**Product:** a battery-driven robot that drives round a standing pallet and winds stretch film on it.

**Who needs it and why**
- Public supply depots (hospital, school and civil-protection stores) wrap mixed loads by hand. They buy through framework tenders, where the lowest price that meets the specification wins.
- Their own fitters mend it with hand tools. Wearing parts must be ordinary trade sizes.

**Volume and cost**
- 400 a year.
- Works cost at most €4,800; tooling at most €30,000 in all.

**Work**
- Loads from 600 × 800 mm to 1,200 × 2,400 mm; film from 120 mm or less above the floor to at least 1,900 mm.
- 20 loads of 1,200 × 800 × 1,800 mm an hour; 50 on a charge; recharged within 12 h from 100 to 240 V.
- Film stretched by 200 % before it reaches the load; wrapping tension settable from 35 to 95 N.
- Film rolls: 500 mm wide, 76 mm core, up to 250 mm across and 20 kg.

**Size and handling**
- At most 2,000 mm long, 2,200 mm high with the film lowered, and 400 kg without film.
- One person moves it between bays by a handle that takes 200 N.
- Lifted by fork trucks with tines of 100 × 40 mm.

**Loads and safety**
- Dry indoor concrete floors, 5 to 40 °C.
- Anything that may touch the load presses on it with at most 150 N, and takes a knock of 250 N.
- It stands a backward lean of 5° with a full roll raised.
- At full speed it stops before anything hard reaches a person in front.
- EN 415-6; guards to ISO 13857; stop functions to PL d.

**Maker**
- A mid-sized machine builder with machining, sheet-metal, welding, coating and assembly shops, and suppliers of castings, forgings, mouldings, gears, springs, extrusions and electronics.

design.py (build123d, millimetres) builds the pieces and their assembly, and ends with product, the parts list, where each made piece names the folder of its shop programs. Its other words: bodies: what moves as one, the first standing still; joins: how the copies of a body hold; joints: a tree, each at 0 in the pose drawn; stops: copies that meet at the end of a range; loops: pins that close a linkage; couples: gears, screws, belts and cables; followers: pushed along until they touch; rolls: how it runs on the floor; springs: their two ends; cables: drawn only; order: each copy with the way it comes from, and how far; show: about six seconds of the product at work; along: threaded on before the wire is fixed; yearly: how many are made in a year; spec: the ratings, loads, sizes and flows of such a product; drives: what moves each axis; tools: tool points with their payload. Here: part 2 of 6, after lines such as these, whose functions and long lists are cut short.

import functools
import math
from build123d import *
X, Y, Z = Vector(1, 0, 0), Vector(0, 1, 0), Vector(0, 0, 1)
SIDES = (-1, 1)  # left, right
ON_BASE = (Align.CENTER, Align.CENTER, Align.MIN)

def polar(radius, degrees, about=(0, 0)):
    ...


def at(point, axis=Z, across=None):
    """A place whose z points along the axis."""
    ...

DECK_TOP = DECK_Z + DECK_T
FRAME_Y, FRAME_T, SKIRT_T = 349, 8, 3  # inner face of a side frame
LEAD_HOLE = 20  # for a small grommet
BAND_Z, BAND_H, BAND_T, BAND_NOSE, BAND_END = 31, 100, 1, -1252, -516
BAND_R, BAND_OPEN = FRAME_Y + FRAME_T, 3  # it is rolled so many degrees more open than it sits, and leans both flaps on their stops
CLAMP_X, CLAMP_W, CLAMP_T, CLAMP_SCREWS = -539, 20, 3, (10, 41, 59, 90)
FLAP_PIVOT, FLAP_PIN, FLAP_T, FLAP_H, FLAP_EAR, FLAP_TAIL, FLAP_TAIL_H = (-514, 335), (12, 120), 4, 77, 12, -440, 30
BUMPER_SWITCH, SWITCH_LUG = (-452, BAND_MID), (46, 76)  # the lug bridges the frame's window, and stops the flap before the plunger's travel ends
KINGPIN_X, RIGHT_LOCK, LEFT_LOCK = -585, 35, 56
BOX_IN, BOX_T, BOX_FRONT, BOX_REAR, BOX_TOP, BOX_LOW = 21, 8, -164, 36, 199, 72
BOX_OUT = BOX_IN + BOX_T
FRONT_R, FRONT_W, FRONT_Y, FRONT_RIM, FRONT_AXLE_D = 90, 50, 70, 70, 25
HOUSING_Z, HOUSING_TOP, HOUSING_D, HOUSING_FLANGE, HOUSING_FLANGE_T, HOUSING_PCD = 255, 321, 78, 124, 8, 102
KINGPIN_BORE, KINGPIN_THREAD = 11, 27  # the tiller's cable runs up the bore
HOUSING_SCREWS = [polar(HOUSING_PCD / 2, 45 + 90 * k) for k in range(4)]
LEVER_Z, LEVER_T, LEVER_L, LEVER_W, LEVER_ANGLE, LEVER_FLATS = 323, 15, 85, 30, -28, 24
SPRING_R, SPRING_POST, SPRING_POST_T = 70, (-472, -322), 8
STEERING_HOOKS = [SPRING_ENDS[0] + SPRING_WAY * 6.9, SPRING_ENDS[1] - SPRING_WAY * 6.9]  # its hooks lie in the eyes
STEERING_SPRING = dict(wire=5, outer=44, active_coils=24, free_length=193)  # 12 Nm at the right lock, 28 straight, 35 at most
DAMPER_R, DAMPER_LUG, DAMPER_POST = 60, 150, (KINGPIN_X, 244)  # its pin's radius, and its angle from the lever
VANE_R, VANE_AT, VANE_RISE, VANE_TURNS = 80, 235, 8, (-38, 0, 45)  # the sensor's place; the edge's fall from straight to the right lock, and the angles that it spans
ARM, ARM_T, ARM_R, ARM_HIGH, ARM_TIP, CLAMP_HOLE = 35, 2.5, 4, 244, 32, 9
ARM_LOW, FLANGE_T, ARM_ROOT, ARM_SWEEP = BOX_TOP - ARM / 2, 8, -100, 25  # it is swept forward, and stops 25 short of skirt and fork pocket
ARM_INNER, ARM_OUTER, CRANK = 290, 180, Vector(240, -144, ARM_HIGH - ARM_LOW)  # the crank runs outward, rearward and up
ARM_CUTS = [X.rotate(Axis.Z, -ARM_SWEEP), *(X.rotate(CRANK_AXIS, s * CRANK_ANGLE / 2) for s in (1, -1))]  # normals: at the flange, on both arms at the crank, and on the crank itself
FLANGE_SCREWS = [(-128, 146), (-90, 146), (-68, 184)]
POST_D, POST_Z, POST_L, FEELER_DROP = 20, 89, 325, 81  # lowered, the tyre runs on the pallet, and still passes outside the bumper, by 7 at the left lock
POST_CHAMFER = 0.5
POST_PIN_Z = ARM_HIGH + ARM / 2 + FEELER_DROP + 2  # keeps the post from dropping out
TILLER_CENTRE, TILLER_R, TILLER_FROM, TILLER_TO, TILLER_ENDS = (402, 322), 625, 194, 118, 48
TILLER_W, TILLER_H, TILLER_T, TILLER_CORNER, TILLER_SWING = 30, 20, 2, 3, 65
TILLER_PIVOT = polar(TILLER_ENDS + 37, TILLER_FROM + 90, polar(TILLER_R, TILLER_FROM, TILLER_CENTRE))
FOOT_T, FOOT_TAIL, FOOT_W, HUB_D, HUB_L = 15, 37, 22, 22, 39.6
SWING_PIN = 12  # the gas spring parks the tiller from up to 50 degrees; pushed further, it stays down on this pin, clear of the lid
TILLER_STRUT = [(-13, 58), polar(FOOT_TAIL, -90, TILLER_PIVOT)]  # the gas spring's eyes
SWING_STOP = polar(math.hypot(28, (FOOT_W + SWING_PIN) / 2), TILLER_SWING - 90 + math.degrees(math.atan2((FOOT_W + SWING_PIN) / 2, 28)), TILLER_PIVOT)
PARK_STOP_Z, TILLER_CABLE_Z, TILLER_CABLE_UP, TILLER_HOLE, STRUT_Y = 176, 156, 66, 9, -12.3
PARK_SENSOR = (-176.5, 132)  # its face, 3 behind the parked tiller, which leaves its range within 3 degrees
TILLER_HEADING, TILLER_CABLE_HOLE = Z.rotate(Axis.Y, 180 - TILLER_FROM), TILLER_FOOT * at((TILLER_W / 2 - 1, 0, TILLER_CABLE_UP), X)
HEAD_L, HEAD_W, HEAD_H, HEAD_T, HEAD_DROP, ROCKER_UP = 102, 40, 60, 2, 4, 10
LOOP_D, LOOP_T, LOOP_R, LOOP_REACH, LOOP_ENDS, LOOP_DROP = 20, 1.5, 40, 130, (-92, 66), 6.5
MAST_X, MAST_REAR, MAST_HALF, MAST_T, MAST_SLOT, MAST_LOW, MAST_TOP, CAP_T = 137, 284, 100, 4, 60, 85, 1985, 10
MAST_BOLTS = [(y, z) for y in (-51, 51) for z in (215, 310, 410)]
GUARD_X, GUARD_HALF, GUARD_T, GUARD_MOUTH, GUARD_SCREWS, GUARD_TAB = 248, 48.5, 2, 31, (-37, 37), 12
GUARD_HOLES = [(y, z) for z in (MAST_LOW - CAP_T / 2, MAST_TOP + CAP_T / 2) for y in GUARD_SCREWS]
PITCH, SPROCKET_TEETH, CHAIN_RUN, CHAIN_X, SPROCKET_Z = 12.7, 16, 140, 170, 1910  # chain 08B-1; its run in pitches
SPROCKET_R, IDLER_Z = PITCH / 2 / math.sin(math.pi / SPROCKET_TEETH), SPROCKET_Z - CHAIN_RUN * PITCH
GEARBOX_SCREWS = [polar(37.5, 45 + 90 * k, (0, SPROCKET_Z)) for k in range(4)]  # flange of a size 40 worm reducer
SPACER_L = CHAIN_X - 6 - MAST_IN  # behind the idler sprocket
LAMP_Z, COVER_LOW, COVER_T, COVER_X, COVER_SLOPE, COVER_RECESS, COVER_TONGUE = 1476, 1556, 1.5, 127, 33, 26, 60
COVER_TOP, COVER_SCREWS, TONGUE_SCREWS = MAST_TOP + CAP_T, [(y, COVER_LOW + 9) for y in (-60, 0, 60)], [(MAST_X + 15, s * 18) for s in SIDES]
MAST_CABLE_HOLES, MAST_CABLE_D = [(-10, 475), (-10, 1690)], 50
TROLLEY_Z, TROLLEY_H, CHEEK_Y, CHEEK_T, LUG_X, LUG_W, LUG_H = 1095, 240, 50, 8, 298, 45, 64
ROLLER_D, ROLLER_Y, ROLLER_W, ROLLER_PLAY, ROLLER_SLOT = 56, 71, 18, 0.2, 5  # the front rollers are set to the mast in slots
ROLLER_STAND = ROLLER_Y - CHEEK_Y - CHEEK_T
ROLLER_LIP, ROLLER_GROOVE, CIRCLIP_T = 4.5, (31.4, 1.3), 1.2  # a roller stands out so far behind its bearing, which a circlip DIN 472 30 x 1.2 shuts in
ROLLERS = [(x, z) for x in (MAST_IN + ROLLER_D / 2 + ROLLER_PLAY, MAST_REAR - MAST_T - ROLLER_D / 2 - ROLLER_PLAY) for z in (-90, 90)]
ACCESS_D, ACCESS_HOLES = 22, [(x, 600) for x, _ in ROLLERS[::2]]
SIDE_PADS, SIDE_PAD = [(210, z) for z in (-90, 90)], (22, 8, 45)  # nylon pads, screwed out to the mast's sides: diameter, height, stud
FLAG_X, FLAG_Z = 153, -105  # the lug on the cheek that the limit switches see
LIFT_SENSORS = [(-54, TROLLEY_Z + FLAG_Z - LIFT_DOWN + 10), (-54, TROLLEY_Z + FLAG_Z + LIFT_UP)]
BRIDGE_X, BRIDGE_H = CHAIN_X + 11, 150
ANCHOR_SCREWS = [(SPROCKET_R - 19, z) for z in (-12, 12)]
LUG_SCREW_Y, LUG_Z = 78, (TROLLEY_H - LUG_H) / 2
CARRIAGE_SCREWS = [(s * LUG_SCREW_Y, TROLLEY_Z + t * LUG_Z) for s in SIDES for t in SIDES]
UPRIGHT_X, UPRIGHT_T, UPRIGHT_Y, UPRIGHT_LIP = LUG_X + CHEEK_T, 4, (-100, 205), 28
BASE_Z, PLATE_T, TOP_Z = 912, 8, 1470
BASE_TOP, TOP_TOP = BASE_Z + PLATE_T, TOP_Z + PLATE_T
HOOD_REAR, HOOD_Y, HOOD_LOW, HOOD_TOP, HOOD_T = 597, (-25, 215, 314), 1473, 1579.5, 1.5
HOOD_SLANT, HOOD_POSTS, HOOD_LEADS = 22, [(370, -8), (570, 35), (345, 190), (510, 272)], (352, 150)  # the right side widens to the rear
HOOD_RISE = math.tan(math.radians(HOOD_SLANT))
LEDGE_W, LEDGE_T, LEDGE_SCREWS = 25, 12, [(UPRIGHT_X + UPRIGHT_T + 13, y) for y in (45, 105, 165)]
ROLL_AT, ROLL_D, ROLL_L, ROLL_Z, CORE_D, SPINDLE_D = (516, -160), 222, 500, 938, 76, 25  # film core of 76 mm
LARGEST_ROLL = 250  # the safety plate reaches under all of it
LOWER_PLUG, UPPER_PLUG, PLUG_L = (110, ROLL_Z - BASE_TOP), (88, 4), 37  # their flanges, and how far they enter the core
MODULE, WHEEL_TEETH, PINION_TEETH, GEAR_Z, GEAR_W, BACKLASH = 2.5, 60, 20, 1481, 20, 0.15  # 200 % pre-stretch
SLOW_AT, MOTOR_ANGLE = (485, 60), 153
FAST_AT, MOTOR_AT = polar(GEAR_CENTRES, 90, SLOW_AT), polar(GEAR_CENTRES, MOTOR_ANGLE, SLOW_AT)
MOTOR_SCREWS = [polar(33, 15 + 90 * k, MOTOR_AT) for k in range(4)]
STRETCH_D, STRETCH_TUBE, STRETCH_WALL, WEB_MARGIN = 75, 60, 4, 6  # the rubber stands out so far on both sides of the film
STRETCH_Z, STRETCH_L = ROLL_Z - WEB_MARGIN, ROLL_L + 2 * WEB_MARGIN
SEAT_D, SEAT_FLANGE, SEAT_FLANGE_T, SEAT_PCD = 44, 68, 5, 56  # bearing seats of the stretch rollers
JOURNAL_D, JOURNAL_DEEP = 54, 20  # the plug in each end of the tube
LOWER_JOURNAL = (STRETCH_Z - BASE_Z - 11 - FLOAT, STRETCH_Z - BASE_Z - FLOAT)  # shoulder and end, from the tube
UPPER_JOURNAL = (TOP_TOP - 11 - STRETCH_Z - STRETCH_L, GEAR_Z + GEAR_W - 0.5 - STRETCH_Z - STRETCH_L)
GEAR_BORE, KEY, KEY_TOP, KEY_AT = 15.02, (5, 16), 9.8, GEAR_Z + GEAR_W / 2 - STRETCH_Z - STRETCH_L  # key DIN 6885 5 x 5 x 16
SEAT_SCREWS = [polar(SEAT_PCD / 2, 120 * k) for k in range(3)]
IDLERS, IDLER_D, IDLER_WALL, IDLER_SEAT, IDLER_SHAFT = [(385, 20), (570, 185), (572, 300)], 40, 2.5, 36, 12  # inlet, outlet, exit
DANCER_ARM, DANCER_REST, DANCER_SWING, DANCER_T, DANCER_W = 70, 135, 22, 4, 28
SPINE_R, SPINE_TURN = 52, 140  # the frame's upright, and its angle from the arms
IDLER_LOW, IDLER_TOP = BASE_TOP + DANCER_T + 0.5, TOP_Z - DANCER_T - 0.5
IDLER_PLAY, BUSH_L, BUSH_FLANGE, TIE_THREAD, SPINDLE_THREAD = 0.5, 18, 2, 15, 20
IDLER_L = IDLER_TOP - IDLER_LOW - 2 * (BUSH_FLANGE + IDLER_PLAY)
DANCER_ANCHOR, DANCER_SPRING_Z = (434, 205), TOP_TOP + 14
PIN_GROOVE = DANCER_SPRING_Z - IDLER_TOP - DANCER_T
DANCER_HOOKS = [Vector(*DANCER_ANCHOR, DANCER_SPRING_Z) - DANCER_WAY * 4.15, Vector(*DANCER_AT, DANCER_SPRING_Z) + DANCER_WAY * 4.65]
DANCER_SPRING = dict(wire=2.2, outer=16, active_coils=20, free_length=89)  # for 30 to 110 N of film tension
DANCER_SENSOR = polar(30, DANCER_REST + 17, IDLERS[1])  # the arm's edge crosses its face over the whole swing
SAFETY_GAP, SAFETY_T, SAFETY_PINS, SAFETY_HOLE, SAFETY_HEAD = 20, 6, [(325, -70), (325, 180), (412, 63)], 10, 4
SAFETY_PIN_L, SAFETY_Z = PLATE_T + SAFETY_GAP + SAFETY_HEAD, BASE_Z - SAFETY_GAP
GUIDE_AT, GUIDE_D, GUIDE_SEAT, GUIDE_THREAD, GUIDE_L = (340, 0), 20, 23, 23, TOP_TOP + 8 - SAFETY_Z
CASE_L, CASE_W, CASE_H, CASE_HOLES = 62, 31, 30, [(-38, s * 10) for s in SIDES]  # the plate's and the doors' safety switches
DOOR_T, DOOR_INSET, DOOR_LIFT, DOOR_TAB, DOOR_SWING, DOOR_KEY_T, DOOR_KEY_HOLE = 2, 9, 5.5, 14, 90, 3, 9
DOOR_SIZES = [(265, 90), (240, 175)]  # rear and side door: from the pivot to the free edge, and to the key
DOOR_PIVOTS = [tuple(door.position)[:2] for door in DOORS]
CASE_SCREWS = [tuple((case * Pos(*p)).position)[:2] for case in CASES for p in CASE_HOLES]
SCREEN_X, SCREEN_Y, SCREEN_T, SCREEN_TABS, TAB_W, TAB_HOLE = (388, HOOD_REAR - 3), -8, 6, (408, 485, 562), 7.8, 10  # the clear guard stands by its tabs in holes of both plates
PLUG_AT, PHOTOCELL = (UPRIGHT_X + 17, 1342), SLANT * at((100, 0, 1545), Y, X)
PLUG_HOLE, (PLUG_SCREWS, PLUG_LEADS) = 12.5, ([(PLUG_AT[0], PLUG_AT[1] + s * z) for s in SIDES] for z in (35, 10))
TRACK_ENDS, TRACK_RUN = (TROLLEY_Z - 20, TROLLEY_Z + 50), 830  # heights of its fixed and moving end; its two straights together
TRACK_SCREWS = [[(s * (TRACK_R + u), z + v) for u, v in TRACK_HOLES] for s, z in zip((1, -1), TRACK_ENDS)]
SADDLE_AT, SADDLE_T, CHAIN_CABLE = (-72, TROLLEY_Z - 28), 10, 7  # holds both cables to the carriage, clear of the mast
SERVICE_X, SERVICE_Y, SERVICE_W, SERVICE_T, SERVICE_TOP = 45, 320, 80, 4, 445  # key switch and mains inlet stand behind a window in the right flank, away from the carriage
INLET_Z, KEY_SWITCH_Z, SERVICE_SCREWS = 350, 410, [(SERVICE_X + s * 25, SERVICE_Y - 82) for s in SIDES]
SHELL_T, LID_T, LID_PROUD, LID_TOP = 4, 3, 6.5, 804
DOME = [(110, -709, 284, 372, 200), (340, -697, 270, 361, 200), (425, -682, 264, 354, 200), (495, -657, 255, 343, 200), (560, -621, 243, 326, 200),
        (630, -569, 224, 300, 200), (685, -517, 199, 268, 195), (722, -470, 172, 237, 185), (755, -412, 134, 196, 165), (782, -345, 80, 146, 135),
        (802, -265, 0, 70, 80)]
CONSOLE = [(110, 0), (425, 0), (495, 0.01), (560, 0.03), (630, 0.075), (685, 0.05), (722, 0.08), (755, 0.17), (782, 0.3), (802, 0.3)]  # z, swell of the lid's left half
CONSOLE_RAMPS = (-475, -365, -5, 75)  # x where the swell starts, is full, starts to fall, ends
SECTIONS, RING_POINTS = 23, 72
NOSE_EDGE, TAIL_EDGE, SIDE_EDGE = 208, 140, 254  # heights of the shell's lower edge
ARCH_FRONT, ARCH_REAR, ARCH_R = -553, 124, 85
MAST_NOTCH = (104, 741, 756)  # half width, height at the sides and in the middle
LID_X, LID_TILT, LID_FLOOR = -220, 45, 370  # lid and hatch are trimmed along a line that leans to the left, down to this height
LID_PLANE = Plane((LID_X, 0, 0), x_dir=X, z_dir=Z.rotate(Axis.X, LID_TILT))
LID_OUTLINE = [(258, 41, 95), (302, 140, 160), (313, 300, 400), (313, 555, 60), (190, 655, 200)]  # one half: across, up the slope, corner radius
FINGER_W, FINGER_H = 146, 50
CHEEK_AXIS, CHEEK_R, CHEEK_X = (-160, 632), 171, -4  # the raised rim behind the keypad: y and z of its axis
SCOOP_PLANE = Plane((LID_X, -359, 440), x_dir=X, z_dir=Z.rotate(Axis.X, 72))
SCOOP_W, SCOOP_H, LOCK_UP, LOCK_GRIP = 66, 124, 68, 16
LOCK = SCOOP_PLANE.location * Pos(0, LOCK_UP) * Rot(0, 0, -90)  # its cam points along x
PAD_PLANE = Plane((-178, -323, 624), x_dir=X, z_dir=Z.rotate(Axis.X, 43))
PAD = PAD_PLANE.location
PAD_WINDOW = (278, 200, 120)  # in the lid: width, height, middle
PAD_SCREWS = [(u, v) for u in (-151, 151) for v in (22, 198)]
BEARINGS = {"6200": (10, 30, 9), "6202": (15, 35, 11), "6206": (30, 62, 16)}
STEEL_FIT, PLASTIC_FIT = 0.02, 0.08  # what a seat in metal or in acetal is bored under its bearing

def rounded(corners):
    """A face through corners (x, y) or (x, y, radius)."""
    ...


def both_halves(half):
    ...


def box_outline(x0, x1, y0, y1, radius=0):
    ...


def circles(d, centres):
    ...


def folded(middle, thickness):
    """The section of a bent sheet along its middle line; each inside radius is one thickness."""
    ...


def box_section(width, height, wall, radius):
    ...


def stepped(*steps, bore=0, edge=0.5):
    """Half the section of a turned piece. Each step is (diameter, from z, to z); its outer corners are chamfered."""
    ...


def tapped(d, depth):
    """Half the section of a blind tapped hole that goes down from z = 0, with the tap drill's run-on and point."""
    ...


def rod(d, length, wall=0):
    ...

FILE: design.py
def make_bumper_flap():
    """It is built about its pivot at the band's middle height, with its outer face on +y and two ears folded inward."""
    x, face = FLAP_PIVOT[0], BAND_R - FLAP_PIVOT[1]
    ear, neck = (FLAP_H - FLAP_T) / 2, FLAP_H / 2 - 2 * FLAP_T - 2
    half = [(CLAMP_X - CLAMP_W / 2 - x, BAND_H / 2, 2), (CLAMP_X + CLAMP_W / 2 - x, BAND_H / 2, 2), (CLAMP_X + CLAMP_W / 2 - x, neck), (FLAP_EAR + 3, neck), (FLAP_EAR + 3, FLAP_TAIL_H / 2),
            (FLAP_TAIL - x, FLAP_TAIL_H / 2, 3)]
    with BuildPart() as flap:
        with BuildSketch(Plane.YZ):
            add(folded([(-FLAP_EAR, -ear), (face - FLAP_T / 2, -ear), (face - FLAP_T / 2, ear), (-FLAP_EAR, ear)], FLAP_T))
        extrude(amount=FLAP_EAR, both=True)
        Hole(FLAP_PIN[0] / 2 + 0.1, FLAP_H)
        with BuildSketch(Plane.XZ.offset(-face)):
            add(rounded([*half, *((c[0], -c[1], *c[2:]) for c in reversed(half))]))
            add(circles(5, [(CLAMP_X - x, z - BAND_H / 2) for z in CLAMP_SCREWS]), mode=Mode.SUBTRACT)
        extrude(amount=FLAP_T)
    return flap.part


def make_switch_lug():
    with BuildPart() as lug:
        with BuildSketch(Plane.XZ):
            RectangleRounded(*SWITCH_LUG, 3)
            Circle(6, mode=Mode.SUBTRACT)
        extrude(amount=FRAME_T / 2, both=True)
    return lug.part


# ======================================== Steering

def steering_cheek():
    """The outline that both sides of the steering box share, with the ear for the tiller."""
    ear = TILLER_PIVOT[0] - 19
    with BuildSketch(mode=Mode.PRIVATE) as cheek:
        add(rounded([(BOX_REAR, BOX_TOP - BOX_T), (BOX_FRONT, BOX_TOP - BOX_T), (BOX_FRONT, 124, 5), (ear, 124, 18), (ear, BOX_LOW, 16),
                     (-45, BOX_LOW, 10), (-22, 44, 10), (BOX_REAR, 44, 20)]))
        add(circles(FRONT_AXLE_D + 0.3, [(0, FRONT_R)]), mode=Mode.SUBTRACT)
        add(circles(SWING_PIN - 2 * STEEL_FIT, [SWING_STOP]), mode=Mode.SUBTRACT)
    return cheek.sketch


def make_left_steering_cheek():
    with BuildPart() as cheek:
        with BuildSketch(Plane.XZ):
            add(steering_cheek())
            add(circles(12.1, [TILLER_PIVOT]), mode=Mode.SUBTRACT)
            add(circles(6.1, TILLER_STRUT[:1]), mode=Mode.SUBTRACT)
        extrude(amount=BOX_T / 2, both=True)
    return cheek.part


def make_right_steering_cheek():
    with BuildPart() as cheek:
        with BuildSketch(Plane.XZ):
            add(steering_cheek())
            add(circles(10, [TILLER_PIVOT]), mode=Mode.SUBTRACT)
            add(circles(5, TILLER_STRUT[:1]), mode=Mode.SUBTRACT)
            add(circles(8, FLANGE_SCREWS), mode=Mode.SUBTRACT)
        extrude(amount=BOX_T / 2, both=True)
    return cheek.part


def make_steering_top():
    edge = [polar(VANE_R + VANE_RISE * (0.5 - turn / RIGHT_LOCK), VANE_AT + turn) for turn in VANE_TURNS]
    with BuildPart() as top:
        with BuildSketch() as plan:
            add(box_outline(BOX_FRONT, BOX_REAR, -BOX_OUT, BOX_OUT, 2))
            with BuildLine():
                ThreePointArc(*edge)
                Polyline(edge[-1], (edge[-1][0], 0), edge[0])
            make_face()
            fillet(plan.vertices().sort_by_distance((*edge[-1], 0))[0], 5)
            Circle(15.15, mode=Mode.SUBTRACT)
        extrude(amount=BOX_T)
    return top.part


def make_steering_front():
    with BuildPart() as front:
        with BuildSketch(Plane.YZ):
            add(box_outline(-BOX_IN, BOX_IN, PARK_SENSOR[1] - 14, BOX_TOP - BOX_T))
            add(circles(12, [(0, PARK_SENSOR[1])]), mode=Mode.SUBTRACT)
            add(circles(8, [(0, PARK_STOP_Z)]), mode=Mode.SUBTRACT)
            add(circles(LEAD_HOLE, [(0, TILLER_CABLE_Z)]), mode=Mode.SUBTRACT)
        extrude(amount=BOX_T)
    return front.part


def make_front_axle():
    out = FRONT_Y + FRONT_W  # circlip grooves DIN 471 lie beyond the wheels
    half = [(19.98, FRONT_Y, out), (19, out, out + 1.3), (19.98, out + 1.3, out + 5)]
    with BuildPart() as axle:
        with BuildSketch(Plane.XZ):
            add(stepped(*((d, -b, -a) for d, a, b in half[::-1]), (FRONT_AXLE_D, -FRONT_Y, FRONT_Y), *half))
        revolve()
    return axle.part


def make_kingpin():
    top = LEVER_Z + LEVER_T - 1
    with BuildPart() as pin:
        with BuildSketch(Plane.XZ):
            add(stepped((30, BOX_TOP - BOX_T, BOX_TOP), (40, BOX_TOP, HOUSING_Z), (30, HOUSING_Z, top),
                        (17.6, top, top + 3), (20, top + 3, top + 3 + KINGPIN_THREAD), bore=KINGPIN_BORE, edge=1))
        revolve()
        with Locations([(0, s * (LEVER_FLATS / 2 + 5), LEVER_Z - 1) for s in SIDES]):
            Box(40, 10, LEVER_T + 1, align=ON_BASE, mode=Mode.SUBTRACT)
    return pin.part


def make_kingpin_housing():
    seat, wide = BEARINGS["6206"][1] - STEEL_FIT, BEARINGS["6206"][2]
    with BuildPart() as housing:
        with BuildSketch(Plane.XZ):
            add(stepped((HOUSING_D - 2, HOUSING_Z, DECK_TOP), (HOUSING_FLANGE, DECK_TOP, DECK_TOP + HOUSING_FLANGE_T), (HOUSING_D, DECK_TOP + HOUSING_FLANGE_T, HOUSING_TOP), bore=54, edge=1))
            for z, way in ((HOUSING_Z, 1), (HOUSING_TOP, -1)):
                add(rounded([(0, z), (seat / 2 + 1, z), (seat / 2, z + way), (seat / 2, z + way * wide), (0, z + way * wide)]), mode=Mode.SUBTRACT)
        revolve()
        with Locations([(*p, DECK_TOP) for p in HOUSING_SCREWS]):
            Hole(4.5)
    return housing.part


def make_steering_lever():
    with BuildPart() as lever:
        with BuildSketch():
            Circle(28)
            with Locations((LEVER_L / 2, 0)):
                SlotCenterToCenter(LEVER_L, LEVER_W)
            with Locations(polar(DAMPER_R / 2, DAMPER_LUG)):
                SlotCenterToCenter(DAMPER_R, 24, rotation=DAMPER_LUG)
            with BuildSketch(mode=Mode.SUBTRACT):
                Circle(15.1)
                Rectangle(40, LEVER_FLATS + 0.1, mode=Mode.INTERSECT)
            add(circles(8, [(SPRING_R, 0)]), mode=Mode.SUBTRACT)
            add(circles(6, [polar(DAMPER_R, DAMPER_LUG)]), mode=Mode.SUBTRACT)
        extrude(amount=LEVER_T)
    return lever.part


def coil(spring, length):
    outer, wire = spring["outer"], spring["wire"]
    with BuildPart() as tube:
        add(rod(outer, length, wire))
        with Locations([(0, s * (outer + wire) / 2, z) for s in SIDES for z in (0, length)]):
            Box(2 * outer, outer, 2 * (outer - wire), mode=Mode.SUBTRACT)
        with Locations([at((0, 0, z), X) for z in (0, length)]):
            Cylinder(0.48 * wire, outer - wire)
        Box(2 * outer, 2 * outer, length, align=ON_BASE, mode=Mode.INTERSECT)
    return tube.part


def make_steering_spring():
    return coil(STEERING_SPRING, (STEERING_HOOKS[1] - STEERING_HOOKS[0]).length)


# ======================================== Feeler

def arm_tube(length, start, end):
    """Square tube along x, each end cut square to the given normal."""
    with BuildPart() as tube:
        with BuildSketch(Plane.YZ.offset(-ARM)):
            add(box_section(ARM, ARM, ARM_T, ARM_R))
        extrude(amount=length + 2 * ARM)
        split(bisect_by=Plane((0, 0, 0), z_dir=start))
        split(bisect_by=Plane((length, 0, 0), z_dir=end), keep=Keep.BOTTOM)
    return tube.part


def make_outer_arm():
    with BuildPart() as arm:
        add(arm_tube(ARM_OUTER + ARM_TIP, ARM_CUTS[1], X))
        with Locations((ARM_OUTER, 0)):
            Hole(POST_D / 2 + 0.15)
        with Locations(at((ARM_OUTER, -ARM / 2, 0), -Y)):
            Hole(CLAMP_HOLE / 2, ARM_T + 1)
    return arm.part


def make_arm_crank():
    return arm_tube(CRANK.length, ARM_CUTS[2], ARM_CUTS[2])


def make_inner_arm():
    return arm_tube(ARM_INNER, *ARM_CUTS[:2])


def make_arm_flange():
    with BuildPart() as flange:
        with BuildSketch(Plane.XZ):
            add(box_outline(-142, -55, 133, BOX_TOP, 4))
            add(circles(9, FLANGE_SCREWS), mode=Mode.SUBTRACT)
        extrude(amount=-FLANGE_T)
    return flange.part


def make_feeler_post():
    with BuildPart() as post:
        Cylinder(POST_D / 2, POST_L, align=ON_BASE)
        chamfer(post.edges().filter_by(GeomType.CIRCLE), POST_CHAMFER)
        with Locations(at((0, 0, POST_PIN_Z - POST_Z), X)):
            Hole(2)
    return post.part


# ======================================== Tiller

def make_tiller_tube():
    low, high = (polar(TILLER_R, angle, TILLER_CENTRE) for angle in (TILLER_FROM, TILLER_TO))
    start = polar(TILLER_ENDS, TILLER_FROM + 90, low)
    with BuildPart() as tube:
        with BuildLine(Plane.XZ) as path:
            Line(start, low)
            RadiusArc(low, high, TILLER_R)
            Line(high, polar(TILLER_ENDS, TILLER_TO - 90, high))
        with BuildSketch(Plane((start[0], 0, start[1]), x_dir=Y, z_dir=TILLER_HEADING)):
            add(box_section(TILLER_H, TILLER_W, TILLER_T, TILLER_CORNER))
        sweep(path=path.line)
        with Locations(TILLER_CABLE_HOLE):
            Cylinder(TILLER_HOLE / 2, 2 * TILLER_T + 2, mode=Mode.SUBTRACT)
    return tube.part


def make_tiller_foot():
    """It is built about the pivot, with its shank along +z."""
    shank, tail = TILLER_W / 2 - TILLER_T - 1, TILLER_FROM - 180
    eye = polar(FOOT_TAIL, -90 - tail)
    with BuildPart() as foot:
        with BuildSketch(Plane.XZ):
            Circle(17)
            add(box_outline(-TILLER_W / 2, TILLER_W / 2, 0, 37))
            add(box_outline(-shank, shank, 0, 47))
            with Locations(polar(FOOT_TAIL / 2, -90 - tail)):
                SlotCenterToCenter(FOOT_TAIL, FOOT_W, rotation=-90 - tail)
            Circle(HUB_D / 2 + 0.15, mode=Mode.SUBTRACT)
            add(circles(5, [eye]), mode=Mode.SUBTRACT)
        extrude(amount=FOOT_T / 2, both=True)
    return foot.part


def make_tiller_hub():
    with BuildPart() as hub:
        with BuildSketch(Plane.XZ):
            add(stepped((HUB_D, -HUB_L / 2, HUB_L / 2), bore=14))
        revolve()
    return hub.part


def make_tiller_loop():
    a, b = LOOP_ENDS
    with BuildPart() as loop:
        with BuildLine() as path:
            FilletPolyline((a, TILLER_H / 2), (a, LOOP_REACH), (b, LOOP_REACH), (b, HEAD_W / 2), radius=LOOP_R)
        with BuildSketch(Plane((a, TILLER_H / 2, 0), z_dir=Y)):
            Circle(LOOP_D / 2)
            Circle(LOOP_D / 2 - LOOP_T, mode=Mode.SUBTRACT)
        sweep(path=path.wire())
    return loop.part


def make_tiller_head():
    with BuildPart() as head:
        with BuildSketch(Plane.YZ):
            add(box_section(HEAD_W, HEAD_H, HEAD_T, 2 * HEAD_T))
        extrude(amount=HEAD_L)
    return head.part


def make_head_collar():
    with BuildPart() as collar:
        with BuildSketch(Plane.YZ):
            RectangleRounded(HEAD_W, HEAD_H, 2 * HEAD_T)
            with Locations((0, HEAD_DROP)):
                RectangleRounded(TILLER_H + 0.4, TILLER_W + 0.4, TILLER_CORNER, mode=Mode.SUBTRACT)
        extrude(amount=HEAD_T)
    return collar.part


def make_head_end():
    with BuildPart() as end:
        with BuildSketch(Plane.YZ):
            RectangleRounded(HEAD_W, HEAD_H, 2 * HEAD_T)
            add(circles(20.2, [(0, ROCKER_UP)]), mode=Mode.SUBTRACT)  # round rocker switch, 20 mm
        extrude(amount=HEAD_T)
    return end.part


# ======================================== Mast and lift

def make_mast():
    front, rear, side = MAST_X + MAST_T / 2, MAST_REAR - MAST_T / 2, MAST_HALF - MAST_T / 2
    with BuildPart() as mast:
        with BuildSketch(Plane.XY.offset(MAST_LOW)):
            add(folded([(rear, -MAST_SLOT), (rear, -side), (front, -side), (front, side), (rear, side), (rear, MAST_SLOT)], MAST_T))
        extrude(amount=MAST_TOP - MAST_LOW)
        with BuildSketch(Plane.YZ.offset(MAST_X)):
            add(circles(13.5, MAST_BOLTS))
            add(circles(6.6, GEARBOX_SCREWS))
            add(circles(50.3, [(0, SPROCKET_Z)]))
            add(circles(12, LIFT_SENSORS))
            add(circles(20, [(0, LAMP_Z)]))
            add(circles(4, COVER_SCREWS))
            add(circles(MAST_CABLE_D, MAST_CABLE_HOLES))
            with Locations((0, IDLER_Z - 4)):
                SlotCenterToCenter(12, 12.5, rotation=90)  # the chain is tightened here
        extrude(amount=MAST_T, mode=Mode.SUBTRACT)
        with BuildSketch(Plane.XZ):
            add(circles(ACCESS_D, ACCESS_HOLES))
        extrude(amount=MAST_HALF, both=True, mode=Mode.SUBTRACT)
    return mast.part


def make_chain_guard():
    side, back, lip = GUARD_HALF - GUARD_T / 2, GUARD_X + GUARD_T / 2, MAST_REAR + GUARD_T / 2
    with BuildPart() as guard:
        with BuildSketch(Plane.XY.offset(MAST_LOW + 2)):
            add(folded([(lip, -GUARD_MOUTH), (lip, -side), (back, -side), (back, side), (lip, side), (lip, GUARD_MOUTH)], GUARD_T))
        extrude(amount=MAST_TOP - MAST_LOW - 4)
        with BuildSketch(Plane.YZ.offset(MAST_REAR)):
            for y in GUARD_SCREWS:
                add(box_outline(y - GUARD_TAB / 2, y + GUARD_TAB / 2, MAST_LOW - CAP_T - 2, MAST_TOP + CAP_T + 2, 3))
        extrude(amount=GUARD_T)
        with BuildSketch(Plane.YZ.offset(MAST_REAR)):
            add(circles(5.5, GUARD_HOLES))
        extrude(amount=GUARD_T, mode=Mode.SUBTRACT)
        with BuildSketch(Plane.YZ.offset(GUARD_X)):
            add(circles(5.5, TRACK_SCREWS[0]))
            add(box_outline(22, 42.5, MAST_LOW - 10, MAST_LOW + 11.5, 2))  # the carriage's cables come in here, but no finger
        extrude(amount=GUARD_T, mode=Mode.SUBTRACT)
    return guard.part


def cover_plan(radius):
    with BuildSketch(mode=Mode.PRIVATE) as plan:
        with Locations((COVER_X + 100, 0)):
            SlotCenterToCenter(200, 2 * radius)
        split(bisect_by=Plane.YZ.offset(MAST_X), keep=Keep.BOTTOM)
    return plan.sketch


def make_head_cover():
    with BuildPart() as cover:
        with BuildSketch(Plane.XY.offset(COVER_LOW)):
            add(cover_plan(MAST_HALF))
        extrude(amount=COVER_TOP - COVER_LOW)
        split(bisect_by=Plane((COVER_X, 0, COVER_LOW), z_dir=Z.rotate(Axis.Y, COVER_SLOPE)))
        skin = cover.faces().filter_by(GeomType.CYLINDER) + cover.faces().filter_by(Plane.XZ)
    with BuildPart() as sheet:
        thicken(skin, amount=-COVER_T)
    return sheet.part


def make_cover_top():
    with BuildPart() as top:
        with BuildSketch():
            add(cover_plan(MAST_HALF))
            add(box_outline(COVER_X, TONGUE_SCREWS[0][0] + 10, -COVER_TONGUE / 2, COVER_TONGUE / 2, 3))  # screwed to the mast's cap
            add(circles(4.5, TONGUE_SCREWS), mode=Mode.SUBTRACT)
        extrude(amount=COVER_T)
    return top.part


def make_cover_floor():
    knee = (MAST_X - COVER_T / 2, COVER_LOW + COVER_RECESS)
    slope = Plane((knee[0], 0, knee[1]), x_dir=X.rotate(Axis.Y, COVER_SLOPE), z_dir=Z.rotate(Axis.Y, COVER_SLOPE))
    stretch, inside = 1 / math.cos(math.radians(COVER_SLOPE)), MAST_HALF - COVER_T - 0.2
    with BuildPart() as floor:
        with BuildSketch(Plane.XZ):
            add(folded([(knee[0], COVER_LOW), knee, polar(150, 180 - COVER_SLOPE, knee)], COVER_T))
        extrude(amount=inside, both=True)
        with BuildSketch(slope):
            start = (COVER_X - knee[0]) * stretch
            add(box_outline(-200, start, -MAST_HALF, MAST_HALF))
            with Locations((start, 0)):
                Ellipse((inside - 0.4) * stretch, inside, mode=Mode.SUBTRACT)
        extrude(amount=COVER_T, both=True, mode=Mode.SUBTRACT)
        with BuildSketch(Plane.YZ.offset(MAST_X)):
            add(circles(4.5, COVER_SCREWS))
        extrude(amount=-COVER_T, mode=Mode.SUBTRACT)
    return floor.part


def make_tensioner_spacer():
    with BuildPart() as spacer:
        with BuildSketch(Plane.XZ):
            add(stepped((28, 0, 8), (20, 8, SPACER_L), bore=12.5))
        revolve()
    return spacer.part


# ======================================== Trolley, about its middle height

def make_trolley_cheek():
    top, front, nose = TROLLEY_H / 2, FLAG_X + 12, FLAG_X + 3
    with BuildPart() as cheek:
        with BuildSketch(Plane.XZ):
            add(rounded([(FLAG_X, -top, 3), (LUG_X, -top), (LUG_X, top), (nose, top, 8), (nose, top - 45, 5), (front, top - 55, 5),
                         (front, 55 - top, 5), (FLAG_X, 45 - top, 5)]))
            with Locations(ROLLERS[:2]):
                SlotCenterToCenter(ROLLER_SLOT, 10.4, mode=Mode.SUBTRACT)
            add(circles(10, ROLLERS[2:]), mode=Mode.SUBTRACT)
            add(circles(8, SIDE_PADS), mode=Mode.SUBTRACT)
            add(box_outline(205, LUG_X + 30, LUG_H - top, top - LUG_H, 20), mode=Mode.SUBTRACT)
        extrude(amount=CHEEK_T / 2, both=True)
    return cheek.part


def make_trolley_bridge():
    with BuildPart() as bridge:
        with BuildSketch(Plane.YZ):
            Rectangle(2 * CHEEK_Y, BRIDGE_H)
            add(circles(6.6, ANCHOR_SCREWS), mode=Mode.SUBTRACT)
        extrude(amount=CHEEK_T)
    return bridge.part


def make_trolley_lug():
    with BuildPart() as lug:
        with BuildSketch(Plane.YZ):
            add(box_outline(CHEEK_Y, CHEEK_Y + LUG_W, -LUG_H / 2, LUG_H / 2, 3))
            add(circles(8, [(LUG_SCREW_Y, 0)]), mode=Mode.SUBTRACT)
        extrude(amount=CHEEK_T)
    return lug.part


def make_guide_roller():
    """Its rim runs on the mast's front or lip."""
    seat, wide = BEARINGS["6200"][1] - PLASTIC_FIT, BEARINGS["6200"][2]
    r, back = ROLLER_D / 2, -ROLLER_LIP
    with BuildPart() as roller:
        with BuildSketch(Plane.XZ):
            add(rounded([(seat / 2 + 0.5, back), (r - 1, back), (r, back + 1), (r, ROLLER_W - 2), (r - 2, ROLLER_W), (12.5, ROLLER_W), (12.5, wide), (seat / 2, wide), (seat / 2, back + 0.5)]))
            add(box_outline(0, ROLLER_GROOVE[0] / 2, -ROLLER_GROOVE[1], 0), mode=Mode.SUBTRACT)
        revolve()
    return roller.part


def make_roller_circlip():
    r = ROLLER_GROOVE[0] / 2
    with BuildPart() as clip:
        with BuildSketch():
            Circle(r)
            with Locations((0, -0.5)):
                Circle(r - 2.5, mode=Mode.SUBTRACT)
            add(box_outline(-7.5, 7.5, -13.6, -10.5, 1))
            add(box_outline(-2.75, 2.75, -r, 0), mode=Mode.SUBTRACT)
            add(circles(2, [(s * 4.75, -12.2) for s in SIDES]), mode=Mode.SUBTRACT)
        extrude(amount=CIRCLIP_T)
    return clip.part


def make_roller_spacer():
    with BuildPart() as spacer:
        with BuildSketch(Plane.XZ):
            add(stepped((16, 0, ROLLER_STAND), bore=10.2))
        revolve()
    return spacer.part


# ======================================== Film carriage

def make_carriage_upright():
    web, (left, right) = UPRIGHT_X + UPRIGHT_T / 2, UPRIGHT_Y
    with BuildPart() as upright:
        with BuildSketch(Plane.XY.offset(BASE_TOP)):
            add(folded([(UPRIGHT_X + UPRIGHT_LIP, left + UPRIGHT_T / 2), (web, left + UPRIGHT_T / 2), (web, right - UPRIGHT_T / 2), (UPRIGHT_X + UPRIGHT_LIP, right - UPRIGHT_T / 2)], UPRIGHT_T))
        extrude(amount=TOP_Z - BASE_TOP)
        with BuildSketch(Plane.YZ.offset(UPRIGHT_X)):
            add(circles(9, CARRIAGE_SCREWS))
            add(circles(5.5, [*TRACK_SCREWS[1], SADDLE_AT]))
            for low, high in ((BASE_TOP + 50, TRACK_ENDS[1] - 50), (TRACK_ENDS[1] + 20, TOP_Z - 50)):
                add(box_outline(-45, 45, low, high, 20))  # saves weight behind the axle
        extrude(amount=UPRIGHT_T, mode=Mode.SUBTRACT)
        with BuildSketch(Plane.XZ.offset(-left)):
            add(circles(4.5, PLUG_SCREWS))
            add(circles(PLUG_HOLE, PLUG_LEADS))
        extrude(amount=-UPRIGHT_T, mode=Mode.SUBTRACT)
    return upright.part


def hood_corners(inset):
    """The hood's plan, anticlockwise from its front left corner. Its sharp corner is cut off, which gives the brake's punch room."""
    front, rear, left, right = UPRIGHT_X + inset, HOOD_REAR - inset, HOOD_Y[0] + inset, HOOD_Y[2] - inset
    start = HOOD_Y[1] + inset * (HOOD_RISE - math.hypot(1, HOOD_RISE))
    return [(front, left), (rear, left), (rear, right), (front + (right - start) / HOOD_RISE, right), (front, start)]


def base_outline():
    x, y = ROLL_AT
    return rounded([(UPRIGHT_X, UPRIGHT_Y[0], 8), (x - 110, UPRIGHT_Y[0], 40), (x - 32, y - 52, 45), (x + 52, y - 52, 48), (x + 52, y + 90, 60),
                    (HOOD_REAR, HOOD_Y[0], 40), (HOOD_REAR, HOOD_Y[1] + (HOOD_REAR - UPRIGHT_X) * HOOD_RISE, 10), (UPRIGHT_X, HOOD_Y[1], 8)])


def carriage_holes():
    """What the base and top plates have in common: seats, idler screws, the doors' pivots, the guard's tabs and the dancer's slot, whose ends are its stops."""
    with BuildSketch(mode=Mode.PRIVATE) as holes:
        add(circles(SEAT_D + 0.2, [SLOW_AT, FAST_AT]))
        add(circles(5, [(x + u, y + v) for x, y in (SLOW_AT, FAST_AT) for u, v in SEAT_SCREWS]))
        add(circles(GUIDE_SEAT, [GUIDE_AT]))
        add(circles(6.6, IDLERS))
        add(circles(5, DOOR_PIVOTS))
        add(circles(TAB_HOLE, [(x, SCREEN_Y) for x in SCREEN_TABS]))
        SlotArc(CenterArc(IDLERS[1], DANCER_ARM, DANCER_REST - 0.8, 1.6 - DANCER_SWING), 12)
    return holes.sketch


def make_carriage_base():
    with BuildPart() as base:
        with BuildSketch():
            add(base_outline())
            add(carriage_holes(), mode=Mode.SUBTRACT)
            add(circles(SAFETY_HOLE, SAFETY_PINS), mode=Mode.SUBTRACT)
            add(circles(4, CASE_SCREWS), mode=Mode.SUBTRACT)
            add(circles(11, [ROLL_AT]), mode=Mode.SUBTRACT)
        extrude(amount=PLATE_T)
        with Locations([at((*p, 0), -Z) for p in IDLERS]):
            CounterSinkHole(3.3, 6.72, counter_sink_angle=90)
    return base.part

def make_carriage_top():
    with BuildPart() as top:
        with BuildSketch():
            add(rounded([(*corner, 5) for corner in hood_corners(HOOD_T + 1)]))
            add(carriage_holes(), mode=Mode.SUBTRACT)
            add(circles(40.2, [MOTOR_AT]), mode=Mode.SUBTRACT)
            add(circles(9, LEDGE_SCREWS), mode=Mode.SUBTRACT)
            add(circles(6, [*HOOD_POSTS, DANCER_ANCHOR]), mode=Mode.SUBTRACT)
            add(circles(12, [DANCER_SENSOR]), mode=Mode.SUBTRACT)
            add(circles(LEAD_HOLE, [HOOD_LEADS]), mode=Mode.SUBTRACT)
        extrude(amount=PLATE_T)
        with Locations([(*p, PLATE_T) for p in IDLERS + MOTOR_SCREWS]):
            CounterSinkHole(3.3, 6.72, counter_sink_angle=90)
    return top.part


def make_carriage_ledge():
    with BuildPart() as ledge:
        with BuildSketch():
            add(box_outline(UPRIGHT_X + UPRIGHT_T, UPRIGHT_X + UPRIGHT_T + LEDGE_W, LEDGE_SCREWS[0][1] - 25, LEDGE_SCREWS[-1][1] + 25))
            add(circles(8, LEDGE_SCREWS), mode=Mode.SUBTRACT)
        extrude(amount=-LEDGE_T)
    return ledge.part


def make_gear_hood():
    corners, top, wall, relief = [Vector(p) for p in hood_corners(2 * HOOD_T)], HOOD_TOP - HOOD_T / 2, 1.5 * HOOD_T, 0.5
    with BuildPart() as hood:
        with BuildSketch(Plane.XY.offset(HOOD_TOP)):
            add(rounded(hood_corners(2 * HOOD_T + relief)))
        extrude(amount=-HOOD_T)
        for a, b in zip(corners, corners[1:] + corners[:1]):
            run = (b - a).normalized()
            with BuildSketch(Plane(b - run * 2 * relief, x_dir=run.cross(Z), z_dir=-run)):
                add(folded([(-2 * relief, top), (wall, top), (wall, HOOD_LOW)], HOOD_T))
            extrude(amount=(b - a).length - 4 * relief)
        with Locations([(*p, HOOD_TOP) for p in HOOD_POSTS]):
            Hole(3.3, 2 * HOOD_T)
        with Locations(PHOTOCELL):
            Hole(9.25, 2 * HOOD_T)
    return hood.part


def door_outline(width):
    return rounded([(DOOR_INSET, BASE_Z + 2), (width, BASE_Z + 2, 5), (width, TOP_Z - DOOR_LIFT, 5), (DOOR_INSET, TOP_Z - DOOR_LIFT)])


def door_leaf(width, key):
    """It is built about its pivot. Its lip hangs before the base's edge, and stops it both shut and open."""
    back, low, high = DOOR_INSET + DOOR_T / 2, BASE_TOP + DOOR_LIFT, TOP_Z - DOOR_LIFT
    with BuildPart() as door:
        with BuildSketch(Plane.XZ):
            add(folded([(-DOOR_TAB / 2, low + DOOR_T / 2), (back, low + DOOR_T / 2), (back, high - DOOR_T / 2), (-DOOR_TAB / 2, high - DOOR_T / 2)], DOOR_T))
        extrude(amount=DOOR_TAB / 2, both=True)
        Hole(3.1, TOP_Z)
        with BuildSketch(Plane.YZ.offset(DOOR_INSET)):
            add(door_outline(width))
            add(box_outline(0, DOOR_INSET, low + 3 * DOOR_T, high - 3 * DOOR_T))
            add(circles(4.5, [(key + s * DOOR_KEY_HOLE, BASE_TOP + CASE_H / 2) for s in SIDES]), mode=Mode.SUBTRACT)
        extrude(amount=DOOR_T)
    return door.part


def make_roller_door():
    return door_leaf(*DOOR_SIZES[0])


def make_nip_guard():
    return door_leaf(*DOOR_SIZES[1])


def make_inlet_guard():
    with BuildPart() as guard:
        with BuildSketch(Plane.XZ.offset(-SCREEN_Y)):
            add(box_outline(*SCREEN_X, BASE_TOP, TOP_Z - 0.5, 3))
            for x in SCREEN_TABS:
                add(box_outline(x - TAB_W / 2, x + TAB_W / 2, BASE_Z + 1, TOP_TOP - 1, 1.5))
        extrude(amount=SCREEN_T / 2, both=True)
    return guard.part


def make_safety_plate():
    with BuildPart() as plate:
        with BuildSketch():
            add(base_outline())
            add(circles(LARGEST_ROLL, [ROLL_AT]))
            add(circles(8, DOOR_PIVOTS), mode=Mode.SUBTRACT)
            add(circles(22, [ROLL_AT]), mode=Mode.SUBTRACT)  # for the head of the spindle's screw
        extrude(amount=SAFETY_T)
        with Locations([at((*p, 0), -Z) for p in SAFETY_PINS]):
            CounterSinkHole(2.25, 4.48, counter_sink_angle=90)
        with Locations(at((*GUIDE_AT, 0), -Z)):
            CounterSinkHole(4.5, 8.96, counter_sink_angle=90)
    return plate.part


def make_plate_guide():
    return tie_rod(GUIDE_D, GUIDE_L, 8, GUIDE_THREAD, both=False)


def make_safety_pin():
    with BuildPart() as pin:
        with BuildSketch(Plane.XZ):
            add(stepped((14, -SAFETY_PIN_L, -PLATE_T - SAFETY_GAP), (8, -PLATE_T - SAFETY_GAP, 0)))
            add(tapped(4, 10), mode=Mode.SUBTRACT)
        revolve()
    return pin.part


def make_bearing_seat():
    seat, wide = BEARINGS["6202"][1] - STEEL_FIT, BEARINGS["6202"][2]
    with BuildPart() as housing:
        with BuildSketch(Plane.XZ):
            add(stepped((SEAT_D, -PLATE_T, 0), (SEAT_FLANGE, 0, SEAT_FLANGE_T), bore=29))
            add(rounded([(0, -PLATE_T), (seat / 2 + 0.5, -PLATE_T), (seat / 2, 0.5 - PLATE_T), (seat / 2, wide - PLATE_T), (0, wide - PLATE_T)]), mode=Mode.SUBTRACT)
        revolve()
        with Locations(SEAT_SCREWS):
            Hole(2.75)
    return housing.part


def make_stretch_tube():
    with BuildPart() as tube:
        add(rod(STRETCH_TUBE, STRETCH_L, STRETCH_WALL))
        with Locations(at((0, 0, 0), -Z), at((0, 0, STRETCH_L))):
            CounterSinkHole(JOURNAL_D / 2, JOURNAL_D / 2 + 0.5, JOURNAL_DEEP + 1, 90)
    return tube.part


def make_stretch_sleeve():
    """Polyurethane, moulded on its tube and then turned true."""
    return rod(STRETCH_D, STRETCH_L, (STRETCH_D - STRETCH_TUBE) / 2)


def journal(shoulder, length):
    """Half the section of a roller's end: a plug pressed into the tube below z = 0, a collar, a shoulder and the bearing's seat."""
    return stepped((JOURNAL_D + 0.1, -JOURNAL_DEEP, 0), (STRETCH_TUBE, 0, 3), (20, 3, shoulder), (15, shoulder, length))


def make_lower_journal():
    with BuildPart() as end:
        with BuildSketch(Plane.XZ):
            add(journal(*LOWER_JOURNAL))
        revolve()
    return end.part


def make_upper_journal():
    with BuildPart() as end:
        with BuildSketch(Plane.XZ):
            add(journal(*UPPER_JOURNAL))
            with Locations((0, UPPER_JOURNAL[1])):
                add(tapped(6, 16), mode=Mode.SUBTRACT)
        revolve()
        with BuildSketch(Plane.YZ.offset(4.5)):  # keyway DIN 6885, 5 x 3
            with Locations((0, KEY_AT)):
                SlotOverall(KEY[1], KEY[0], rotation=90)
        extrude(amount=5, mode=Mode.SUBTRACT)
    return end.part


def gear(teeth):
    """An involute spur gear of 20 degrees on a keyed bore of 15, with a tooth gap on +x."""
    pitch = MODULE * teeth / 2
    base, tip, root = pitch * math.cos(math.radians(20)), pitch + MODULE, pitch - 1.25 * MODULE

    def flank(r):
        roll = math.acos(min(base / r, 1))
        return polar(r, 90 / teeth + math.degrees(BACKLASH / 2 / pitch + math.tan(roll) - roll - math.tan(math.radians(20)) + math.radians(20)))

    start = max(base, pitch - MODULE)
    side = [flank(start + (tip - start) * k / 4) for k in range(5)]
    floor = polar(root, math.degrees(0.32 * MODULE / root))
    with BuildSketch(mode=Mode.PRIVATE) as gap:
        with BuildLine():
            for s in SIDES:
                curve = Spline([(x, s * y) for x, y in side])
                TangentArc(curve @ 0, (floor[0], s * floor[1]), tangent=-(curve % 0))
            Line(floor, (floor[0], -floor[1]))
            Polyline(side[-1], (tip + 1, side[-1][1]), (tip + 1, -side[-1][1]), (side[-1][0], -side[-1][1]))
        make_face()
    with BuildPart() as wheel:
        with BuildSketch():
            Circle(tip)
            with PolarLocations(0, teeth):
                add(gap.sketch, mode=Mode.SUBTRACT)
            Circle(GEAR_BORE / 2, mode=Mode.SUBTRACT)
            add(box_outline(0, KEY_TOP, -KEY[0] / 2, KEY[0] / 2), mode=Mode.SUBTRACT)
        extrude(amount=GEAR_W)
    return wheel.part


def make_stretch_gear():
    return gear(WHEEL_TEETH)


def make_stretch_pinion():
    return gear(PINION_TEETH)


def make_idler_tube():
    with BuildPart() as tube:
        add(rod(IDLER_D, IDLER_L, IDLER_WALL))
        with Locations(at((0, 0, 0), -Z), at((0, 0, IDLER_L))):
            CounterSinkHole(IDLER_SEAT / 2, IDLER_SEAT / 2 + 0.5, BUSH_L, 90)
    return tube.part


def make_idler_plug():
    """It holds a bought bush, whose flange of 1 lies on its own."""
    with BuildPart() as plug:
        with BuildSketch(Plane.XZ):
            add(stepped((IDLER_D - 1, 1, BUSH_FLANGE), (IDLER_SEAT + 0.1, BUSH_FLANGE, BUSH_L), bore=14, edge=0.3))
        revolve()
    return plug.part


def tie_rod(d, length, thread, depth, both=True):
    with BuildPart() as bar:
        Cylinder(d / 2, length, align=ON_BASE)
        with BuildSketch([Plane((0, 0, 0), x_dir=X, z_dir=Y), Plane((0, 0, length), x_dir=X, z_dir=-Y)][:1 + both]):
            add(tapped(thread, depth))
        revolve(mode=Mode.SUBTRACT)
    return bar.part


def make_idler_shaft():
    return tie_rod(IDLER_SHAFT, TOP_Z - BASE_TOP, 6, TIE_THREAD)


def make_dancer_shaft():
    return tie_rod(IDLER_SHAFT, IDLER_TOP - IDLER_LOW, 6, TIE_THREAD)


def make_dancer_frame():
    """It is built about its pivot, with its spine on -x."""
    low, high, turn = IDLER_LOW - DANCER_T / 2, IDLER_TOP + DANCER_T / 2, 180 - SPINE_TURN
    with BuildPart() as frame:
        with BuildSketch(Plane.XZ):
            add(folded([(0, low), (-SPINE_R, low), (-SPINE_R, high), (0, high)], DANCER_T))
        extrude(amount=DANCER_W / 2, both=True)
        with BuildSketch([Plane.XY.offset(z) for z in (low, high)]):
            with Locations(polar(DANCER_ARM / 2, turn)):
                SlotCenterToCenter(DANCER_ARM, DANCER_W, rotation=turn)
        extrude(amount=DANCER_T / 2, both=True)
        Hole(IDLER_SHAFT / 2 + 0.1, 2 * TOP_Z)
        with Locations((*polar(DANCER_ARM, turn), TOP_Z)):
            Hole(3.3, TOP_Z)
    return frame.part


def make_spring_pin():
    """Screwed in from above; the dancer's spring hooks in its groove."""
    groove = PIN_GROOVE
    with BuildPart() as pin:
        with BuildSketch(Plane.XZ):
            add(stepped((6, -14, -2), (4.4, -2, 0), (10, 0, groove + 9)))
            add(box_outline(3.5, 6, groove - 1.5, groove + 1.5), mode=Mode.SUBTRACT)
        revolve()
        with Locations([(0, s * 6, groove + 3) for s in SIDES]):
            Box(12, 4, 6, align=ON_BASE, mode=Mode.SUBTRACT)  # spanner flats
    return pin.part


def make_dancer_spring():
    return coil(DANCER_SPRING, (DANCER_HOOKS[1] - DANCER_HOOKS[0]).length)


def make_roll_spindle():
    return tie_rod(SPINDLE_D, ROLL_Z + ROLL_L - BASE_TOP, 10, SPINDLE_THREAD, both=False)


def core_plug(flange, thickness):
    with BuildPart() as plug:
        with BuildSketch(Plane.XZ):
            add(rounded([(SPINDLE_D / 2 + 0.15, 0), (flange / 2 - 1, 0), (flange / 2, 1), (flange / 2, thickness), (CORE_D / 2, thickness), (CORE_D / 2, thickness + 22),
                         (CORE_D / 2 - 5, thickness + PLUG_L), (SPINDLE_D / 2 + 0.15, thickness + PLUG_L)]))
        revolve()
    return plug.part


def make_lower_core_plug():
    return core_plug(*LOWER_PLUG)


def make_upper_core_plug():
    return core_plug(*UPPER_PLUG)


# ======================================== Shell, lid and keypad

def eased(table, count):
    """Rows at even steps along smooth curves through the rows of a table, which never overshoot them."""
    steps = [math.hypot(b[0] - a[0], max(abs(v - u) for u, v in zip(a[1:], b[1:]))) for a, b in zip(table, table[1:])]
    rates = [[(v - u) / h for u, v in zip(a, b)] for a, b, h in zip(table, table[1:], steps)]
    slopes = [rates[0], *([2 * p * q / (p + q) if p * q > 0 else 0 for p, q in zip(a, b)] for a, b in zip(rates, rates[1:])), rates[-1]]
    rows = []
    for i in range(count):
        s, k = i * sum(steps) / (count - 1), 0
        while k < len(steps) - 1 and s > steps[k]:
            s, k = s - steps[k], k + 1
        t, h = s / steps[k], steps[k]
        rows.append([(1 + 2 * t) * (1 - t) ** 2 * a + t * (1 - t) ** 2 * h * p + t * t * (3 - 2 * t) * b + t * t * (t - 1) * h * q
                     for a, b, p, q in zip(table[k], table[k + 1], slopes[k], slopes[k + 1])])
    return rows


def plan(z, nose, tail, half, end):
    """Points at even steps round one plan section: straight sides between elliptic ends."""
    with BuildLine(Plane.XY.offset(z), mode=Mode.PRIVATE) as line:
        EllipticalCenterArc((tail - end, 0), end, half, start_angle=0, arc_size=90)
        Line((tail - end, half), (nose + end, half))
        EllipticalCenterArc((nose + end, 0), end, half, start_angle=90, arc_size=90)
    right = sorted(line.wire().positions([2 * k / RING_POINTS for k in range(RING_POINTS // 2 + 1)]), key=lambda p: -p.X)
    return right + [Vector(p.X, -p.Y, p.Z) for p in right[-2:0:-1]]


def lofted(rings):
    return Solid.make_loft([Wire([Edge.make_spline(ring, periodic=True, parameters=list(range(len(ring) + 1)))]) for ring in rings])


def moved_out(rings, by):
    """The same rings, moved square to the skin that runs through them; the first and last stay level."""
    out, last = [], len(rings) - 1
    for j, ring in enumerate(rings):
        below, above = rings[max(j - 1, 0)], rings[min(j + 1, last)]
        points = [p + (ring[(k + 1) % len(ring)] - ring[k - 1]).cross(above[k] - below[k]).normalized() * by for k, p in enumerate(ring)]
        out.append([Vector(p.X, p.Y, ring[0].Z + by * (j == last)) for p in points] if j in (0, last) else points)
    return out


@functools.cache
def shell_rings():
    return [plan(*row) for row in eased(DOME, SECTIONS)]


@functools.cache
def lid_rings():
    def step(x, a, b):
        t = min(max((x - a) / (b - a), 0), 1)
        return t * t * (3 - 2 * t)

    def swell(p, z):
        (z0, k0), (z1, k1) = next((a, b) for a, b in zip(CONSOLE, CONSOLE[1:]) if z <= b[0] + 0.01)
        return (k0 + (k1 - k0) * (z - z0) / (z1 - z0)) * (step(p.X, *CONSOLE_RAMPS[:2]) - step(p.X, *CONSOLE_RAMPS[2:])) * step(-p.Y, 0, 80)

    return [[Vector(p.X, p.Y * (1 + swell(p, base[0].Z)), p.Z) for p in ring] for base, ring in zip(shell_rings(), moved_out(shell_rings(), LID_PROUD))][4:]


@functools.cache
def shell_body(inset):
    return lofted(moved_out(shell_rings(), -inset))


@functools.cache
def lid_body(inset):
    """The lid as a solid, inset from its outer face, in the lid's own plane."""
    with BuildPart() as body:
        add(lofted(moved_out(lid_rings(), -inset)))
        split(bisect_by=PAD_PLANE.offset(-inset), keep=Keep.BOTTOM)
        split(bisect_by=Plane.XY.offset(LID_TOP - inset), keep=Keep.BOTTOM)
        with BuildSketch(Plane((CHEEK_X, *CHEEK_AXIS), x_dir=X, z_dir=Z)):
            add(rounded([(-22, -10), (108, -10), (95, 80), (36, CHEEK_R + 2, 30), (0, CHEEK_R, 12)]))
            if inset:
                offset(amount=-inset)
            add(box_outline(-50, 150, -20, 0), mode=Mode.SUBTRACT)
        revolve(axis=Axis((0, *CHEEK_AXIS), X))
        for rise in (0, 60):
            with BuildSketch(SCOOP_PLANE.offset(rise - inset)):
                Ellipse(SCOOP_W + rise + 0.4 * inset, SCOOP_H + rise + 0.4 * inset)
        loft(mode=Mode.SUBTRACT)
    return LID_PLANE.to_local_coords(body.part.solid())


def lid_outline():
    with BuildSketch(mode=Mode.PRIVATE) as outline:
        add(rounded(both_halves(LID_OUTLINE)))
        foot = LID_OUTLINE[0][1]
        with BuildLine():
            ThreePointArc((-FINGER_W / 2, foot), (0, foot + FINGER_H), (FINGER_W / 2, foot))
            Polyline((FINGER_W / 2, foot), (0, 0), (-FINGER_W / 2, foot))
        make_face(mode=Mode.SUBTRACT)
    return outline.sketch


def pad_window():
    width, height, middle = PAD_WINDOW
    x, y, _ = LID_PLANE.to_local_coords(PAD_PLANE.from_local_coords((0, middle)))
    return box_outline(x - width / 2, x + width / 2, y - height / 2, y + height / 2, 8)


def make_lid():
    with BuildPart() as lid:
        add(lid_body(0))
        add(lid_body(LID_T), mode=Mode.SUBTRACT)
        with BuildSketch(Plane.XY.offset(LID_FLOOR)):
            add(lid_outline())
        extrude(amount=500, mode=Mode.INTERSECT)
        with BuildSketch(Plane.XY.offset(LID_FLOOR)):
            add(pad_window())
        extrude(amount=500, mode=Mode.SUBTRACT)
        with Locations([LID_PLANE.location.inverse() * PAD * Pos(*p) for p in PAD_SCREWS]):
            Hole(2.5, 2 * LID_T)
        with Locations(LID_PLANE.location.inverse() * LOCK):
            Hole(8.25, 2 * LID_T)
    return lid.part


def arch_outline():
    return rounded([(ARCH_FRONT, 100), (ARCH_REAR + 6, 100), (ARCH_REAR - 6, SIDE_EDGE, ARCH_R), (ARCH_FRONT, SIDE_EDGE, 7)])


def notch_outline():
    half, side, middle = MAST_NOTCH
    return rounded(both_halves([(half, 100), (half, side, 8), (half / 2, middle, 80)]))


def service_outline():
    return box_outline(SERVICE_X - SERVICE_W / 2 + 2, SERVICE_X + SERVICE_W / 2 - 2, INLET_Z - 28, KEY_SWITCH_Z + 28, 10)
